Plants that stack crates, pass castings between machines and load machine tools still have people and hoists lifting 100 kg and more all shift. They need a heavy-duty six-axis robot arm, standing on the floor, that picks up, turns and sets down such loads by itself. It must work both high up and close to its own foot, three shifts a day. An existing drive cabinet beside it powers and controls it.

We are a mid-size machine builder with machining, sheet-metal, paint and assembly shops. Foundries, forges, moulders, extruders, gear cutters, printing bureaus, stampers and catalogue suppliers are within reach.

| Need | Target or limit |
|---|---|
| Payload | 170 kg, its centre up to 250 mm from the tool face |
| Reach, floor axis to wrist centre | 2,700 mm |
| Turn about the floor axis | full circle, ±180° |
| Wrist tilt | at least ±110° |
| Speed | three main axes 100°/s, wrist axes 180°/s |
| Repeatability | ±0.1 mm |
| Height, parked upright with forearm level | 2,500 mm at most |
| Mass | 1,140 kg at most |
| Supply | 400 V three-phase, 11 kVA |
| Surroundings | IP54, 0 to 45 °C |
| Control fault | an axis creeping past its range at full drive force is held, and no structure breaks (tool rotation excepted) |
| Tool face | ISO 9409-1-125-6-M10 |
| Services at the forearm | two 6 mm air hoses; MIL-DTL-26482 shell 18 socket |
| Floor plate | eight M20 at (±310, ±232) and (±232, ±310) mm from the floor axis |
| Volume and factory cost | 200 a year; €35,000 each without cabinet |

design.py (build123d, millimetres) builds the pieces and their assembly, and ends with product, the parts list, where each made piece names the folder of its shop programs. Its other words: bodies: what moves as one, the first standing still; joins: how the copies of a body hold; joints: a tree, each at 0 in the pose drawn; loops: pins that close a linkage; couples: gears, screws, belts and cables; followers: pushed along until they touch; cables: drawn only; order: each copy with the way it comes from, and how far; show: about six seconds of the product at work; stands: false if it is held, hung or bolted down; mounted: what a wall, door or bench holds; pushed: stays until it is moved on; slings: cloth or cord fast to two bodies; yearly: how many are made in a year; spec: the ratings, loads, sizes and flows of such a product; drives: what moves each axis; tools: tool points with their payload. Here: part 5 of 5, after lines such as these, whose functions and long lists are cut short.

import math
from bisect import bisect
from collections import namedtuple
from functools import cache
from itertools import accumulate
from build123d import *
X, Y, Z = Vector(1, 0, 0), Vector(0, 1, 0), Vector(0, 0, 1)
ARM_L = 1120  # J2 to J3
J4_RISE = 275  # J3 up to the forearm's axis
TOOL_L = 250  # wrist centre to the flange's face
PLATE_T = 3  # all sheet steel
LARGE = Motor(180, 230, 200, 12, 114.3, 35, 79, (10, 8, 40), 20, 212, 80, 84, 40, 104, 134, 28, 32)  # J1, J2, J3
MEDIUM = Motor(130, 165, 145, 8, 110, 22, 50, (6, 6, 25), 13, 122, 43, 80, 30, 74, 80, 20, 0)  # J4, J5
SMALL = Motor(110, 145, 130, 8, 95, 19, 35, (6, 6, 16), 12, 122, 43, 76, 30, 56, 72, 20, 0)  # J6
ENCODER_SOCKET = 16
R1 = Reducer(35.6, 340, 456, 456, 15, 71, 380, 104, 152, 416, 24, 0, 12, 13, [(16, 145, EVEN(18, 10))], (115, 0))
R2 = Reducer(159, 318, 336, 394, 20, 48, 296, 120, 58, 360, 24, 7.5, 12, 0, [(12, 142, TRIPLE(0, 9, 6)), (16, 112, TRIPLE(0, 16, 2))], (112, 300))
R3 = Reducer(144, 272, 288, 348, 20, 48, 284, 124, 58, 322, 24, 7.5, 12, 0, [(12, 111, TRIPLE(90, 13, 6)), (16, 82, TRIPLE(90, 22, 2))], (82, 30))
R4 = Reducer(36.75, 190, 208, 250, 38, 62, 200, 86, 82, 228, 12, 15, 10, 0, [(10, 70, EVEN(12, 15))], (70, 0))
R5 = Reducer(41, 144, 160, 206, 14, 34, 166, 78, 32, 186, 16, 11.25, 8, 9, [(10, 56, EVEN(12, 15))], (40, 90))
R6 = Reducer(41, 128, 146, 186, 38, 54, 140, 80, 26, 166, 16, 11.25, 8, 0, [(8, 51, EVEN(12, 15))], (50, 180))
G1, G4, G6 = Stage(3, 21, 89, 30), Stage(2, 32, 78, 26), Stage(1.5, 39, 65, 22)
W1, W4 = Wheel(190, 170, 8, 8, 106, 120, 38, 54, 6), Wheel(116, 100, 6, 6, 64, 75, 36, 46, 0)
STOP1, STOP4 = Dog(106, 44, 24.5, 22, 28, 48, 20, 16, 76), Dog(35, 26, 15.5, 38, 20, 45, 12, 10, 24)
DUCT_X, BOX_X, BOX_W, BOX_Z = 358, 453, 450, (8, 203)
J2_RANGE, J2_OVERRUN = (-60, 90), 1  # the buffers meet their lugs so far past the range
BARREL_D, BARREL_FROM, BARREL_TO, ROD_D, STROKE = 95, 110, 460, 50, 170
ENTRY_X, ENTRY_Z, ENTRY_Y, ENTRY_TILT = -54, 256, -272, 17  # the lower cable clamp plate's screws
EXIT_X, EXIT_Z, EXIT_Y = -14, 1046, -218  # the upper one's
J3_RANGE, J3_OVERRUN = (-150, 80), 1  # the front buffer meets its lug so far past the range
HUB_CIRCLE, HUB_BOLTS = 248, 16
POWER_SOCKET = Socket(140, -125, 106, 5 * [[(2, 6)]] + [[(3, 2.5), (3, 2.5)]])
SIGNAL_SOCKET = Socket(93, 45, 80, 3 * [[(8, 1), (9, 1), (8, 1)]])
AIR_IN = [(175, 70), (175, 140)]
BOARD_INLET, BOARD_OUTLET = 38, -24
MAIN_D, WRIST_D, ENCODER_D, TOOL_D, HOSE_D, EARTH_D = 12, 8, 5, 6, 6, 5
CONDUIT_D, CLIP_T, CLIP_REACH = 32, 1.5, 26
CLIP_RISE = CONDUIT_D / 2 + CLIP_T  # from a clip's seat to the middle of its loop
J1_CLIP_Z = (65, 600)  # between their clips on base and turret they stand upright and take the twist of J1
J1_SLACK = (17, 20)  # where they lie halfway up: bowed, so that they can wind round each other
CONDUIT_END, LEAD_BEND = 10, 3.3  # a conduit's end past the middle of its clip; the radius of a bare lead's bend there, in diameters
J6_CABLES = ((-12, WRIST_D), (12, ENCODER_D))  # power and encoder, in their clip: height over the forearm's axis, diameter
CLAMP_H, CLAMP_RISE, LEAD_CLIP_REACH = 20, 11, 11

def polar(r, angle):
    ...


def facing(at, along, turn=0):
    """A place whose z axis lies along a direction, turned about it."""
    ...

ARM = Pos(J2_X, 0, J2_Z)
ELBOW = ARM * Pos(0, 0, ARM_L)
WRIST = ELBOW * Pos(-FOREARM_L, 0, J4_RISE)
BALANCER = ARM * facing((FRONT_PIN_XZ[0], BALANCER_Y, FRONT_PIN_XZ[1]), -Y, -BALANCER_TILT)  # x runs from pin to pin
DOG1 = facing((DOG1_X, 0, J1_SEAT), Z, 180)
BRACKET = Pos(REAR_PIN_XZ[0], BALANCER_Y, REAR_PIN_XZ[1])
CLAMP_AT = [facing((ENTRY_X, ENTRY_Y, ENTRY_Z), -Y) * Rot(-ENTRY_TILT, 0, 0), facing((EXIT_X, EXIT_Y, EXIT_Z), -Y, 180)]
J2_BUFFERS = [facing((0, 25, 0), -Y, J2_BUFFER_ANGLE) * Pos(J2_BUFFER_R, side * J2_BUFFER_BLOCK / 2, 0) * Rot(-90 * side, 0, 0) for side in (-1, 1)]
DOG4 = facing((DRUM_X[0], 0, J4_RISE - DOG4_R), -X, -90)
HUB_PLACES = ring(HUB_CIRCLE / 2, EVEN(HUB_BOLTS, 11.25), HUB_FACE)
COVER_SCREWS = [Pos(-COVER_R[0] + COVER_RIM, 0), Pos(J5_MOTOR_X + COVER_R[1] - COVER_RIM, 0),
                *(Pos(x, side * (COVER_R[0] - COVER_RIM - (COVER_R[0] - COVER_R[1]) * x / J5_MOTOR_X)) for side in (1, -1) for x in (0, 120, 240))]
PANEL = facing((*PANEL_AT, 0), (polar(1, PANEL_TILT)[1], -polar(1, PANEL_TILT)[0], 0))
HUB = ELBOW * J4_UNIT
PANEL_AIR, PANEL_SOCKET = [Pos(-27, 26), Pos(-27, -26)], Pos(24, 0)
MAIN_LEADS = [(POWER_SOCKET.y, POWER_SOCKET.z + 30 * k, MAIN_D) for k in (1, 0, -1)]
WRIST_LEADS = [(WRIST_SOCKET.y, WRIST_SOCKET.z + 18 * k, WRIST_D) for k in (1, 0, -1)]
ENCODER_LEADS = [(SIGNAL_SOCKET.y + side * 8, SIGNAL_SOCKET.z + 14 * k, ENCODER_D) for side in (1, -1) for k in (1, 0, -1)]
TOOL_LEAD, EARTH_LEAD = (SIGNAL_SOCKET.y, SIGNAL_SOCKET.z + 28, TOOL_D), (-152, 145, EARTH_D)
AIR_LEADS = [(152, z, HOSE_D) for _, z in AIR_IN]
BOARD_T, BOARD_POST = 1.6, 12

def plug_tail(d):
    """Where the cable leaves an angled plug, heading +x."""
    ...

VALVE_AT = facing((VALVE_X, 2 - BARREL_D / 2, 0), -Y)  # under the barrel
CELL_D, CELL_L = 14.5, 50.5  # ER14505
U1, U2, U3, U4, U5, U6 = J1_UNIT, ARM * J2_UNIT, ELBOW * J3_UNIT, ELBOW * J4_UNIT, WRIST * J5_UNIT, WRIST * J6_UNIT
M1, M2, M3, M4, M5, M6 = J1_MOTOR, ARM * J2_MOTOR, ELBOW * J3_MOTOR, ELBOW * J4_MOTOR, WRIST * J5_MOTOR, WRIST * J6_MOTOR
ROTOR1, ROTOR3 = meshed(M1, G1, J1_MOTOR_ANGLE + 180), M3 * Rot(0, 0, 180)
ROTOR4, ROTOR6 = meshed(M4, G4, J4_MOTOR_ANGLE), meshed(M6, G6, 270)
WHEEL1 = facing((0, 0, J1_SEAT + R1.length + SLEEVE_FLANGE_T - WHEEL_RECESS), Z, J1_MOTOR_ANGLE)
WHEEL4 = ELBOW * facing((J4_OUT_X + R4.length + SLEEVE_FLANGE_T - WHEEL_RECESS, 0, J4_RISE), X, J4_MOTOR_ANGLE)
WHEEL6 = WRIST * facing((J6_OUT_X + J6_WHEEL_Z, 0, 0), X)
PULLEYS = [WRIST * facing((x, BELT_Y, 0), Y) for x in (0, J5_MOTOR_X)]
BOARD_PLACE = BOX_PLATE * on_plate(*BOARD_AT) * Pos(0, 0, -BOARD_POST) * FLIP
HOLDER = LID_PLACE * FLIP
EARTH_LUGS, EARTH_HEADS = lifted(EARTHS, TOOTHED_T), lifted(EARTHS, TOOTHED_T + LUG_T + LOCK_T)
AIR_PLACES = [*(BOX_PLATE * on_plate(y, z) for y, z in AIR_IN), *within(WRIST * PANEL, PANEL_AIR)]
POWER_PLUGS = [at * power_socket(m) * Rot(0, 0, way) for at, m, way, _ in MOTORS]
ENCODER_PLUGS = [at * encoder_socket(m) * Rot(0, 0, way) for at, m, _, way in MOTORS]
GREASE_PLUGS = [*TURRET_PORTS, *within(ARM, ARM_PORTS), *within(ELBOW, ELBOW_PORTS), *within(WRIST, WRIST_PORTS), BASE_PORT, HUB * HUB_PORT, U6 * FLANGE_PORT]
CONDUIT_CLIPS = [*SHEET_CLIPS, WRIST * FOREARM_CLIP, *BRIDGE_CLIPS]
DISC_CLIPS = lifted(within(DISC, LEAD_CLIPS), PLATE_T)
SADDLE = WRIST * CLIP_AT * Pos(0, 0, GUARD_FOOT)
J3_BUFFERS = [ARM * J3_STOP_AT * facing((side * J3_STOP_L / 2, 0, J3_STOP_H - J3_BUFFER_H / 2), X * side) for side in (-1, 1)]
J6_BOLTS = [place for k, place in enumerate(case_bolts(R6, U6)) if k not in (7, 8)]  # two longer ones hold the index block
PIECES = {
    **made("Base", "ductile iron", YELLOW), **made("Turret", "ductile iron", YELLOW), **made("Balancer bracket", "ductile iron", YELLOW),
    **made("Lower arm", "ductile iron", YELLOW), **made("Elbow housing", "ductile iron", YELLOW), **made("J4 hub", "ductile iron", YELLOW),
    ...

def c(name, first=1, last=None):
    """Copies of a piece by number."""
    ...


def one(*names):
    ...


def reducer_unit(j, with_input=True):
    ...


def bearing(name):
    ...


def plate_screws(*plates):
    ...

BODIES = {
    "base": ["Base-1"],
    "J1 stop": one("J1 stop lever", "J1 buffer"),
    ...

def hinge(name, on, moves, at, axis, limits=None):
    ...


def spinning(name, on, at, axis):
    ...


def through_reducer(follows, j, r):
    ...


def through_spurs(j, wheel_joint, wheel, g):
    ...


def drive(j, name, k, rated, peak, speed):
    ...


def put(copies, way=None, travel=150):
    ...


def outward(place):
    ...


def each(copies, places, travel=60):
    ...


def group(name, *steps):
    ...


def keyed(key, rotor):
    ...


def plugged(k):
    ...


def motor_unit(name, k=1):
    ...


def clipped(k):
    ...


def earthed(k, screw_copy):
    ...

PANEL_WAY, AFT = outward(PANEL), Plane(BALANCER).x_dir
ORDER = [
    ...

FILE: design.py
    put("@turret", Z, 300), put([*c("J1 output bolt", 1, 18), "Grease plug-14"], -Z, 80), *earthed(1, "Earth screw-1"),
    *(group(f"clip {k}", put(plate), *clipped(k)) for k, plate in zip((1, 2, 3, 6), (*c("Clamp plate", 1, 2), *one("Elbow clip angle", "Clip stand")))),
    group("hanger", put("Clip hanger-1"), *clipped(4), *clipped(5)),
    *(step for name, way in (("hanger", -Z), ("clip 6", Z)) for step in (put(f"@{name}", way), put(plate_screws(name), way))),
    # the conduits are clamped on the bridge with J1 at zero, before the balancer stands in front of the screws
    *({"put": copies, "path": [[0, -60, 0], [0, 0, 250]]} for copies in (c("Conduit clip", 8, 9), c("Bridge clip screw, thread lock", 1, 2))),
    group("J1 pinion", put("J1 pinion-1"), put(bearing("J1 pinion bearing"), Z)),
    group("J1 motor", motor_unit("Main", 1), keyed("Main motor key-1", ROTOR1), put("@J1 pinion", -Z), put("J1 pinion screw, thread lock-1", -Z)),
    put("@J1 motor", Z, 400), put(c("Main motor bolt, thread sealant", 1, 4), Z, 320),
    group("J2 reducer", put(reducer_unit("J2", False)), put("J2 O-ring-1", Y), put("Diamond pin-2", -Y)), put("@J2 reducer", -Y, 400), put(c("J2 case bolt", 1, R2.count), -Y, 80),
    put("Input seal-1", Y), group("J2 motor", motor_unit("Main", 2), keyed("Main motor key-2", M2), put("J2 reducer input-1", -Y), put("Draw bolt, thread lock-1", -Y)),
    put("@J2 motor", Y, 200), put(c("Main motor bolt, thread sealant", 5, 8), Y, 320),
    *each(c("Grease plug", 1, 4), GREASE_PLUGS[:4], 20),
    group("J3 stop", put("J3 stop block-1"), *each(c("J3 buffer", 1, 2), J3_BUFFERS, 20)),
    group("lower arm", put("Lower arm-1"), *each(c("J2 buffer", 1, 2), J2_BUFFERS, 20), put("@J3 stop", Y), put("J3 stop bolt-1", Y)),
    put("@lower arm", -Y, 400), put([*c("J2 output bolt", 1, 18), *c("J2 inner bolt", 1, 6), "Grease plug-5"], -Y, 320),
    group("J3 reducer", put(reducer_unit("J3", False)), put("J3 O-ring-1", Y), put("Diamond pin-3", -Y)),
    # the pin is pressed before the centre gear covers the carrier's back, where the anvil bears beside the input's flange
    group("J4 reducer", put(reducer_unit("J4")), put("J4 O-ring-1", X), put("Diamond pin-4", -X), put("J4 centre gear-1", X), put(c("J4 gear screw, thread lock", 1, W4.count), X), put(bearing("J4 gear bearing"), X)),
    group("J3 motor", motor_unit("Main", 3), keyed("Main motor key-3", ROTOR3), put("J3 reducer input-1", -Y), put("Draw bolt, thread lock-2", -Y)),
    group("J4 motor", motor_unit("J4"), keyed("Wrist key-1", ROTOR4), put("J4 pinion-1", -X), put("J4 pinion screw, thread lock-1", -X)),
    group("J4 hub", put("J4 hub-1"), put("J4 guard tube-1", X, 220), put("J4 tube O-ring-1", X, 220), put("Diamond pin-8", -X), put("Grease plug-15", outward(GREASE_PLUGS[14]))),
    group("elbow", put("Elbow housing-1"), put(c("Grease plug", 8, 9), Y), put(c("Grease plug", 10, 11), X, 400), put("@J3 reducer", -Y, 200), put(c("J3 case bolt", 1, R3.count), -Y), put("Input seal-2", Y), put("@J3 motor", Y, 200),
          put(c("Main motor bolt, thread sealant", 9, 12), Y, 320), put("J4 tube seal-1", -X), put("@J4 reducer", -X, 200), put(c("J4 case bolt", 1, R4.count), -X), put("J4 motor O-ring-1", X, 400), put("@J4 motor", X, 300),
          put(c("Wrist motor screw, thread sealant", 1, 4), X, 200), put("@J4 hub", -X, 220), put(c("J4 output bolt", 1, 12), -X), put(c("J4 limit screw", 1, 2), -X), put("J4 stop lever-1", -X),
          put("J4 lever pivot, thread lock-1", -X), put("Grease plug-7", outward(GREASE_PLUGS[6]))),
    put("@elbow", Y, 300), put([*c("J3 output bolt", 1, 18), *c("J3 inner bolt", 1, 6), "Grease plug-6"], -Y),
    put("Forearm-1", -X),
    *({"put": [copy], "path": [[-50, 0, 0], list((HUB * Pos(place.position.X, place.position.Y)).position - HUB.position)]}
      for name in ("Forearm washer", "Forearm bolt") for copy, place in zip(c(name, 1, HUB_BOLTS), HUB_PLACES)),
    group("J5 reducer", put(reducer_unit("J5")), put("J5 O-ring-1", -Y), keyed("Wrist key-3", U5), put("Diamond pin-5", Y)), put("@J5 reducer", Y), put(c("J5 case bolt", 1, R5.count), Y),
    group("J5 motor", motor_unit("J5"), keyed("Wrist key-2", M5), *plugged(5)), put("@J5 motor", Y, 320),
    group("jack", put("Jack screw-1"), put("Jack nut-1", -X)), group("tensioner", put("Belt tensioner-1"), put("@jack", X)),
    put("@tensioner", -Y), put(c("J5 motor washer", 1, 2), -Y), put(c("J5 motor screw", 1, 4), -Y),
    # the belt is laid round both pulleys, they slide onto their shafts together, and the jack screw pushes the motor back in its slots
    group("belt drive", put(one("Wrist pulley", "Motor pulley")), {"put": ["Toothed belt-1"], "in_place": "wound"}),
    put("@belt drive", -Y), put([*c("Pulley washer", 1, 2), *c("Belt case plug", 1, 2)], -Y), put(c("Pulley screw, thread lock", 1, 2), -Y),
    group("wrist body", put("Wrist body-1"), put(c("Grease plug", 12, 13), X, 250)), put("@wrist body", Y), put(c("J5 output bolt", 1, 12), Y),
    {"put": ["Reel guard-1"], "path": [[5, 0, 0], [0, 200, 0]]}, put(c("Guard sleeve", 1, 2), Y), put(c("Guard screw, thread lock", 1, 2), Y), put("Cable clip-1", Y), put("Clip screw, thread lock-1", Y),
    put("Reel hub-1", Y), {"put": ["Reel disc-1"], "path": [[5, 0, 0], [0, 200, 0]]}, put([*c("Reel screw, thread lock", 1, 2), *one("Encoder lead clip", "Power lead clip")], Y),
    put(c("Lead clip screw, thread lock", 1, 2), Y),
    group("J6 reducer", put(reducer_unit("J6")), put("J6 O-ring-1", X), keyed("J6 wheel key-1", U6), put("J6 wheel-1", X), put("J6 wheel spacer-1", X), put(bearing("J6 input bearing"), X), put("Diamond pin-6", -X)),
    put("@J6 reducer", -X), put([*c("J6 case bolt", 1, len(J6_BOLTS)), "J6 index block-1"], -X), put(c("Index block bolt", 1, 2), -X),
    put("Tool flange-1", -X), put([*c("J6 output bolt", 1, 12), "Grease plug-16"], -X),
    group("J6 motor", motor_unit("J6"), keyed("J6 motor key-1", ROTOR6), put("J6 pinion-1", -X), put("J6 pinion screw, thread lock-1", -X)),
    *({"put": [copy], "path": [[60, 0, 0], [0, 200, 0]]} for copy in ("J6 motor O-ring-1", "@J6 motor")), {"put": c("Wrist motor screw, thread sealant", 5, 8), "path": [[215, 0, 0], [0, 200, 0]]},
    group("balancer", put(one("Gas spring barrel", "Gas spring rod")), put(one("Bellows", "Bellows cuff"), AFT, 400), put("Front bellows clamp-1", -AFT, 400), put("Rear bellows clamp-1", AFT),
          put("Gas spring eye-1", -AFT), put("Rod eye-1", AFT), put(one("Front bush", "Rear bush"), -Y), put("Charging valve-1", outward(BALANCER * VALVE_AT)),
          put("Balancer bracket-1", X), put("Rear pin-1", Y, 160), put("Pin set screw, thread lock-1", X)),
    # the gas spring goes in empty with its bracket, is charged through its valve once the front pin is in, and is let down there before a pin is drawn
    put(["Bracket dowel-1", "Diamond pin-7"], X), {"put": ["@balancer"], "path": [[30, 0, 0], list(AFT * 900)]}, put(c("Bracket bolt", 1, 4), X),
    put("Front pin-1", -Y, 200), put("Pin cover-1", -Y), put(c("Pin cover screw, thread lock", 1, 2), -Y),
    *(step for k in (1, 2, 3, 4, 6) for step in plugged(k)),
    group("box frame", put("Box frame-1"), put(c("Clinch nut", 1, 6), -X)),
    group("box", put("Box hood-1"), put("Box floor-1", -Z), put("Box back-1", -X), put("@box frame", X)),
    put("Box gasket-1", X), put("@box", X), put(c("Box screw, thread lock", 1, 6), X), *earthed(2, "Box earth screw-1"), put("Plate gasket-1", X),
    group("connector plate", put("Connector plate-1"), put([*one("Power socket", "Wrist power socket", "Signal socket"), *c("Air fitting", 1, 2)], X), put(c("Socket screw", 1, 12), X, 20),
          put([*c("Socket nut", 1, 12), *c("Bulkhead nut", 1, 2), *c("Board post", 1, 4)], -X), put(c("Post screw", 1, 4), X), put("Battery board-1", -X),
          put(c("Board screw", 1, 4), -X), *earthed(3, "Box earth screw-2")),
    put("@connector plate", X), put(c("Connector plate screw", 1, 6), X),
    group("battery lid", put("Battery lid-1"), put("Cell holder-1", -X), put(c("Holder screw", 1, 2), -X), put(c("Lithium cell", 1, 2), -X)),
    put("Lid gasket-1", X), put("@battery lid", X), put(c("Lid screw", 1, 4), X), put("Hatch plate-1", Y), put(plate_screws("hatch"), Y),
    put("@clip 1", -Y), {"put": ["@clip 2"], "path": [[0, -3, 0], [0, 0, 80], [0, -100, 0]]}, put("@clip 3", -Y),
    put(one("Turret cable plate", "Access plate"), -Y), put("Access plate-2", Y),
    put(plate_screws("turret", "access 1", "clip 2", "clip 3"), -Y), put(plate_screws("clip 1"), outward(CLAMP_AT[0])), put(plate_screws("access 2"), Y),
    put("Conduit clip-7", -Y, 220), put("Conduit clip screw-7", -Y, 220),
    group("service panel", put("Service panel-1"), put(["Tool socket-1", *c("Air fitting", 3, 4)], PANEL_WAY), put(c("Tool socket screw", 1, 4), PANEL_WAY), put(c("Bulkhead nut", 3, 4), -PANEL_WAY)),
    put("@service panel", PANEL_WAY), put(plate_screws("panel"), PANEL_WAY),
    put("Cover gasket-1", -Y), put("Belt cover-1", -Y), put(c("Cover screw", 1, len(COVER_SCREWS)), -Y),
]

PRESSED = [
    ("J1 guard tube-1", "Base-1"), ("J4 guard tube-1", "J4 hub-1"), ("J1 tube seal-1", "Turret-1"), ("Input seal-1", "Turret-1"), ("Input seal-2", "Elbow housing-1"),
    ("J4 tube seal-1", "Elbow housing-1"), ("J1 gear bearing inner ring-1", "J1 centre gear-1"), ("J1 pinion bearing inner ring-1", "J1 pinion-1"),
    ("J4 gear bearing inner ring-1", "J4 centre gear-1"), ("J6 input bearing inner ring-1", "J6 reducer input-1"),
    ("J6 wheel-1", "J6 reducer input-1"), ("Front bush-1", "Gas spring eye-1"), ("Rear bush-1", "Rod eye-1"), ("Bracket dowel-1", "Turret-1"),
    *((nut, "Box frame-1") for nut in c("Clinch nut", 1, 6)), ("J1 buffer-1", "J1 stop lever-1"),
    ("Bellows cuff-1", "Gas spring barrel-1"), ("Bellows-1", "Gas spring rod-1"),  # rubber necks, stretched on and squeezed by their hose clips
    ("Diamond pin-7", "Turret-1"), ("Diamond pin-8", "J4 hub-1"), *((f"Diamond pin-{k}", f"J{k} reducer carrier-1") for k in range(1, 7)),
]


def run(body, frame, *points):
    """Points of a cable on one body: (x, y, z), or (x, y, z, direction) where a clip, tube or plug guides it."""
    return [(body, (frame * Pos(*p[:3])).position, Plane(frame * facing((0, 0, 0), p[3])).z_dir if len(p) > 3 else None) for p in points]


def into(body, plug, d):
    return run(body, plug, (*plug_tail(d), -X))


def cable(d, *runs, finish="black rubber"):
    stations = [station for points in runs for station in points]
    legs = [(b[1] - a[1]).normalized() for a, b in zip(stations, stations[1:])]
    ways = [way or before + after for (_, _, way), before, after in zip(stations, legs[:1] + legs, legs + legs[-1:])]
    return {"d": d, "finish": finish, "through": [[body, list(at), list(way.normalized())] for (body, at, _), way in zip(stations, ways)]}


def through_clip(body, k, way, past=0):
    return run(body, CONDUIT_CLIPS[k], (CLIP_REACH, way * past, CLIP_RISE, Y * way))


def backward(points):
    return [(body, at, -way) for body, at, way in points[::-1]]


def straight(points, length):
    body, at, way = points[-1]
    return points + [(body, at + way * length, way)]


def bent(points, toward, d, angle=90):
    """Carries a lead on from its last point, round a bend toward a direction that is square to it."""
    (body, at, way), toward = points[-1], Vector(toward).normalized()
    arc = [polar(1, step) for step in range(30, angle + 1, 30)]
    return points + [(body, at + (toward * (1 - cos) + way * sin) * LEAD_BEND * d, way * cos + toward * sin) for cos, sin in arc]


def up_into(mouth, y, d):
    """A lead that comes from the box dips toward the floor, and rises into a conduit."""
    return backward(bent(backward(mouth), (DUCT_X, y, 0), d))


def from_socket(lead, mouth):
    """From a socket's back straight through the box's gasket, and on to a conduit."""
    y, z, d = lead
    return cable(d, run("base", FLOOR, (SOCKET_BACK, y, z, -X), (DUCT_X - 8, y, z, -X)), up_into(mouth, y, d))


def earth_wire(k, *points):
    return cable(EARTH_D, run("base", FLOOR, *points), run("base", EARTH_LUGS[k], (24, 0, 3.2, -X)), finish="green plastic")


def round_reel(k, y):
    """From the saddle on the forearm once round the reel, and up through its disc to a clip that turns with the wrist."""
    z, d = J6_CABLES[k]
    on_spiral = lambda r, angle: (polar(r, -angle)[0], y, polar(r, -angle)[1], (polar(1, -angle - 90)[0], 0, polar(1, -angle - 90)[1]))
    return [*run("forearm", SADDLE, (13, -z, CLAMP_RISE, -X), (-13, -z, CLAMP_RISE, -X)), *run("forearm", WRIST, on_spiral(72, 40), on_spiral(58, 110)),
            *run("wrist", WRIST, on_spiral(38, 240), on_spiral(42, 320), on_spiral(58 - 8 * k, 400)), *run("wrist", DISC_CLIPS[1 - k], (LEAD_CLIP_REACH, 0, d / 2 + CLIP_T, Y * (2 * k - 1)))]


FLOOR, SOCKET_BACK = Location(), BOX_X + PLATE_T - 22
# Every lead keeps its sheath and screen from socket to plug, and bears a twist of 360 degrees a metre either way. Conduits, clamped on each side of every joint, guard them.
# Two stand upright in J1, side by side and untwisted at its zero: the arm's holds J3 to J6 and the tool's services (60 % full), the turret's holds J1 and J2.
# The leads turn into them and out of them beyond the clips, where nothing moves. A third takes the arm's leads on from the turret, sheds J3 and J4 in the elbow's trough and ends in the forearm
ARM_MOUTH, TURRET_MOUTH = (through_clip("base", k, way, -CONDUIT_END) for k, way in ((3, 1), (4, -1)))
ARM_SPLIT, TURRET_SPLIT = (through_clip("turret", k, way, CONDUIT_END) for k, way in ((8, -1), (7, 1)))
STAND_MOUTH, FOREARM_SPLIT = through_clip("turret", 5, 1, -CLIP_REACH), through_clip("forearm", 6, -1, 14)
ELBOW_SPLIT, ELBOW_BRANCH = (run("elbow", ELBOW, (-162, 0, J4_RISE, way)) for way in (-X, X))
ARM_LOOP = bent(ARM_SPLIT, (0.2, -1, 0), MAIN_D, 180) + backward(bent(backward(STAND_MOUTH), Z, MAIN_D))
TURRET_LOOP = straight(bent(straight(bent(TURRET_SPLIT, (-2, -3, 0), MAIN_D, 180), 5), Y, MAIN_D), 24)
ARM_LEADS = (*MAIN_LEADS[2:], *WRIST_LEADS, *ENCODER_LEADS[2:], TOOL_LEAD)
CABLES = [
    cable(CONDUIT_D, ARM_MOUTH, through_clip("base", 3, 1), run("base", FLOOR, (*J1_SLACK, sum(J1_CLIP_Z) / 2, Z)), through_clip("turret", 8, -1), ARM_SPLIT),
    cable(CONDUIT_D, TURRET_MOUTH, through_clip("base", 4, -1), run("base", FLOOR, (-J1_SLACK[0], J1_SLACK[1], sum(J1_CLIP_Z) / 2, Z)), through_clip("turret", 7, 1), TURRET_SPLIT),
    cable(CONDUIT_D, STAND_MOUTH, through_clip("turret", 5, 1),
          run("turret", FLOOR, (48, -270, 476, (-0.57, -0.82, 0)), (-46, -321.5, 480, -X), (-140, -327, 480, -X), (-306, -324, 540, Z - X)),
          run("lower arm", ARM, (ENTRY_X, -320, 130, Z)), through_clip("lower arm", 0, 1), run("lower arm", ARM, (-46, -206, 510, Z), (-24, -230, 800, Z)), through_clip("lower arm", 1, -1),
          run("lower arm", ARM, (EXIT_X - 14, -320, ARM_L + 100, Z)), run("elbow", ELBOW, (-32, -268, 238, Y + Z)), through_clip("elbow", 2, 1), ELBOW_SPLIT, run("elbow", ELBOW, (-200, 0, J4_RISE, -X)),
          run("forearm", WRIST, (720, 0, 0, -X)), through_clip("forearm", 6, -1), FOREARM_SPLIT),
    # in the base: each lead, the air hoses, the earth wires and the cells' leads
    *(from_socket(lead, TURRET_MOUTH) for lead in (*MAIN_LEADS[:2], *ENCODER_LEADS[:2])),
    *(from_socket(lead, ARM_MOUTH) for lead in ARM_LEADS),
    *(cable(d, run("base", FLOOR, (BOX_X + PLATE_T - 18, inlet, z, -X), (DUCT_X + 10, y, z, -X), (DUCT_X - 8, y, z, -X)), up_into(ARM_MOUTH, y, d), finish="blue plastic") for (inlet, _), (y, z, d) in zip(AIR_IN, AIR_LEADS)),
    earth_wire(0, (SOCKET_BACK, POWER_SOCKET.y - 10, 152, -X), (DUCT_X + 10, *EARTH_LEAD[:2], -X), (DUCT_X - 8, *EARTH_LEAD[:2], -X), (110, -104, 165, -X)),
    earth_wire(1, (SOCKET_BACK, POWER_SOCKET.y, 158, -X), (392, -160, 166)),
    earth_wire(2, (SOCKET_BACK, POWER_SOCKET.y + 10, 158, -X), (404, -140, 176, -Y), (424, -176, 180)),
    cable(3, run("base", HOLDER, (0, -CELL_L / 2 - 3.5, 8, -Y)), run("base", FLOOR, (425, 122, 160), (385, 130, 176), (380, 70, 170)), run("base", BOARD_PLACE, (BOARD_INLET, 0, BOARD_T, -Z)), finish="red plastic"),
    cable(5, run("base", BOARD_PLACE, (BOARD_OUTLET, 0, BOARD_T, Z)), run("base", FLOOR, (400, 4, 132), (SOCKET_BACK, SIGNAL_SOCKET.y - 11, SIGNAL_SOCKET.z + 26, X))),
    # on the turret: the arm's leads and hoses from one conduit to the next, tied into a bundle
    *(cable(d, ARM_LOOP) for _, _, d in ARM_LEADS), *(cable(d, ARM_LOOP, finish="blue plastic") for _, _, d in AIR_LEADS),
    # J1 and J2: power with brake, and encoder, tied into a bundle until they pass under the bridge
    cable(MAIN_D, bent(TURRET_LOOP, X, MAIN_D), run("turret", FLOOR, (40, 16, 555, X), (170, 18, 550), (258, 90, 590)), into("turret", POWER_PLUGS[0], LARGE.socket)),
    cable(ENCODER_D, TURRET_LOOP, run("turret", FLOOR, (-40, 26, 550, (1, 0.3, -0.3)), (40, 26, 528, X), (170, 28, 530), (220, 110, 600), (214, 172, 720)),
          into("turret", ENCODER_PLUGS[0], ENCODER_SOCKET)),
    cable(MAIN_D, TURRET_LOOP, run("turret", FLOOR, (-63, 70, 565, Y), (-78, 190, 605), (-104, 250, 650)), into("turret", POWER_PLUGS[1], LARGE.socket)),
    cable(ENCODER_D, TURRET_LOOP, run("turret", FLOOR, (-60, 90, 540, Y), (-96, 250, 580), (-170, 360, 630)), into("turret", ENCODER_PLUGS[1], ENCODER_SOCKET)),
    # J3 and J4
    cable(MAIN_D, ELBOW_BRANCH, run("elbow", ELBOW, (-90, 14, 240), (-10, 46, 238), (18, 130, 254), (-80, 220, 190)), into("elbow", POWER_PLUGS[2], LARGE.socket)),
    cable(ENCODER_D, ELBOW_BRANCH, run("elbow", ELBOW, (-80, 10, 226), (20, 40, 236), (36, 140, 250), (-60, 256, 160)), into("elbow", ENCODER_PLUGS[2], ENCODER_SOCKET)),
    cable(WRIST_D, ELBOW_BRANCH, run("elbow", ELBOW, (-112, -12, 252), (-66, -12, 244, X)), into("elbow", POWER_PLUGS[3], MEDIUM.socket)),
    cable(ENCODER_D, ELBOW_BRANCH, run("elbow", ELBOW, (-100, 4, 250), (-30, 14, 240)), into("elbow", ENCODER_PLUGS[3], ENCODER_SOCKET)),
    # J5, J6 and the tool's services
    cable(WRIST_D, FOREARM_SPLIT, run("forearm", WRIST, (440, -8, -4, (-0.2, -1, 0)), (408, -44, 0, -X)), into("forearm", POWER_PLUGS[4], MEDIUM.socket)),
    cable(ENCODER_D, FOREARM_SPLIT, run("forearm", WRIST, (430, 26, -40), (386, 40, -62, (-1, 0.8, 0))), into("forearm", ENCODER_PLUGS[4], ENCODER_SOCKET)),
    cable(WRIST_D, FOREARM_SPLIT, run("forearm", WRIST, (410, 4, -44), (335, -14, -71, -X), (240, -14, -71, -X)), round_reel(0, -7),
          run("wrist", WRIST, (-64, 46, -78, (0, 0.87, -0.5))), into("wrist", POWER_PLUGS[5], SMALL.socket)),
    cable(ENCODER_D, FOREARM_SPLIT, run("forearm", WRIST, (410, 4, 40), (335, -14, 71, -X), (232, -14, 71, -X)), round_reel(1, 1),
          run("wrist", WRIST, (-58, 14, -72, -Z), (-30, 15, -98, X), (66, 15, -84)), into("wrist", ENCODER_PLUGS[5], ENCODER_SOCKET)),
    cable(TOOL_D, FOREARM_SPLIT, run("forearm", WRIST, (446, -6, -6, -Y), (476, -70, 0)), run("forearm", WRIST * PANEL * PANEL_SOCKET, (0, 0, PLATE_T - 16, Z))),
    *(cable(HOSE_D, FOREARM_SPLIT, run("forearm", WRIST, (432, -20, side * 20, -Y)), run("forearm", place, (0, 0, PLATE_T - 18, Z)), finish="blue plastic") for side, place in zip((1, -1), AIR_PLACES[2:])),
]

product = {
    "name": "Heavy-duty six-axis industrial robot arm, 170 kg payload, 2700 mm reach",
    "yearly": 200,
    "pieces": PIECES,
    "bodies": BODIES,
    "joins": [*([a, b, "press"] for a, b in PRESSED), ["Box hood-1", "Box floor-1", "weld"],
              *([shell, end, "weld"] for shell in one("Box hood", "Box floor") for end in one("Box back", "Box frame")), *([pad, "J3 stop block-1", "glue"] for pad in c("J3 buffer", 1, 2)),
              ["Front bellows clamp-1", "Bellows cuff-1", "clamp"], ["Rear bellows clamp-1", "Bellows-1", "clamp"],
              *([cell, "Cell holder-1", "snap"] for cell in c("Lithium cell", 1, 2))],

    "joints": [
        hinge("J1", "base", "turret", U1, Z, [-180, 180]), hinge("J2", "turret", "lower arm", U2, -Y, list(J2_RANGE)), hinge("J3", "lower arm", "elbow", U3, -Y, list(J3_RANGE)),
        hinge("J4", "elbow", "forearm", U4, -X, [-180, 180]), hinge("J5", "forearm", "wrist", U5, -Y, [-125, 125]), hinge("J6", "wrist", "flange", U6, -X, [-360, 360]),
        spinning("J1 gear", "turret", WHEEL1, Z), spinning("J1 rotor", "turret", M1, Z), spinning("J2 rotor", "turret", M2, -Y), spinning("J3 rotor", "elbow", M3, Y),
        spinning("J4 gear", "elbow", WHEEL4, X), spinning("J4 rotor", "elbow", M4, X), spinning("J5 input", "forearm", PULLEYS[0], -Y), spinning("J5 rotor", "forearm", PULLEYS[1], -Y),
        spinning("J6 input", "wrist", WHEEL6, -X), spinning("J6 rotor", "wrist", M6, -X),
        hinge("J1 stop", "base", "J1 stop", DOG1, Z, [-STOP1.swing, STOP1.swing]), hinge("J4 stop", "elbow", "J4 stop", ELBOW * DOG4, X, [-STOP4.swing, STOP4.swing]),
        hinge("balancer pin", "lower arm", "balancer barrel", BALANCER, -Y),
        {"name": "balancer stroke", "type": "slide", "on": "balancer barrel", "moves": "balancer rod", "at": list((BALANCER * Pos(BARREL_TO, 0)).position),
         "axis": list(AFT), "range": [-STROKE, 4]},
    ],
    "loops": [{"between": ["balancer rod", "turret"], "at": list(BRACKET.position), "axis": list(Y)}],
    "couples": [
        through_reducer("J1 gear", "J1", R1), through_spurs("J1", "J1 gear", "J1 centre gear", G1), through_reducer("J2 rotor", "J2", R2), through_reducer("J3 rotor", "J3", R3),
        through_reducer("J4 gear", "J4", R4), through_spurs("J4", "J4 gear", "J4 centre gear", G4), through_reducer("J5 input", "J5", R5),
        {"follows": "J5 rotor", "drive": "J5 input", "between": one("Motor pulley", "Wrist pulley"), "belt": "Toothed belt-1"},
        through_reducer("J6 input", "J6", R6), through_spurs("J6", "J6 input", "J6 wheel", G6),
    ],
    # the J4 lever stands on its pivot, and its weight also tips it to either side
    "followers": [{"joint": "J1 stop", "between": one("J1 buffer", "Stop pin"), "pushed": True}, {"joint": "J4 stop", "between": one("J4 stop lever", "J4 hub"), "pushed": True}],
    "slings": [["Bellows-1", "balancer rod", "balancer barrel"]],
    # Motor torque x ratio x 0.8, or what the reducer bears if that is less. The balancer adds 6500 N m to J2 with the arm level (40 kN on 163 mm), and nothing with it upright
    # The controller limits acceleration by pose and load, so that the bearings of J2 and J4 pass their tilting moments only in an emergency stop
    "drives": [drive("J1", "Main", 1, 3900, 9700, 120), drive("J2", "Main", 2, 6100, 11100, 110), drive("J3", "Main", 3, 4900, 9300, 120),
               drive("J4", "J4", 1, 1070, 2270, 200), drive("J5", "J5", 1, 980, 2080, 210), drive("J6", "J6", 1, 410, 1030, 265)],
    # The rated load may have its centre up to 300 from the flange's face: at rest that asks 5840 N m of J2, 4400 of J3, and 960 of J4 and J5
    "tools": [{"on": "Tool flange-1", "at": list((WRIST * Pos(-TOOL_L, 0, 0)).position), "payload_kg": 170}],
    # The cabinet, which is left out, holds the six servo drives, the brakes' relays and the two-channel stop circuit that cuts the drives. Its rails come in at the base:
    #   3 x 400 V from the drives of J1 to J3, 19 A (40 A peak) on 2.5 mm2: nine of the power socket's 70 A contacts
    #   3 x 400 V from the drives of J4 to J6, 7 A (18 A peak) on 1 mm2: the wrist power socket's nine 40 A contacts
    #   24 V, 6 A from the brakes' relays: one pair in each motor's power cable, on six small contacts of the same socket
    #   protective earth, on the frames of both power sockets: a core to each motor, and a wire of 6 mm2 each to base, box and connector plate
    #   5 V, 1.5 A and RS-485 from the drives' encoder inputs, 42 contacts of the signal socket: one screened cable to each encoder
    #   3.6 V, 1 mA from the two lithium cells through the battery board: one pair in each encoder's cable
    #   24 V, 2 A and signals for the tool, 11 contacts of the signal socket, and two air lines of 6 bar: to the service panel
    "cables": CABLES,
    "order": ORDER,
    "show": [
        {"move": {"J1": -50, "J2": 40, "J3": 5, "J4": 0, "J5": 45, "J6": 0}, "seconds": 1.4},
        {"move": {"J2": 5, "J3": -15, "J5": 100}, "seconds": 1},
        {"move": {"J1": 70, "J2": 25, "J3": -25, "J5": 90, "J6": 180}, "seconds": 1.6},
        {"move": {"J2": -25, "J3": 20, "J4": 120, "J5": -60, "J6": -120}, "seconds": 1.4},
        {"move": {"J1": 0, "J2": 0, "J3": 0, "J4": 0, "J5": 0, "J6": 0}, "seconds": 1.4},
    ],
    "stands": False,
    "mounted": ["Base-1"],  # on eight M20 anchors, which belong to the site
    "spec": {"grams": 1140000, "volts": 400, "watts": 11000, "ip": 54},  # 11 kVA. Drives, belt case, plugs and the connector box are sealed; the cable ways hold only sheathed leads, and drain through the base
}
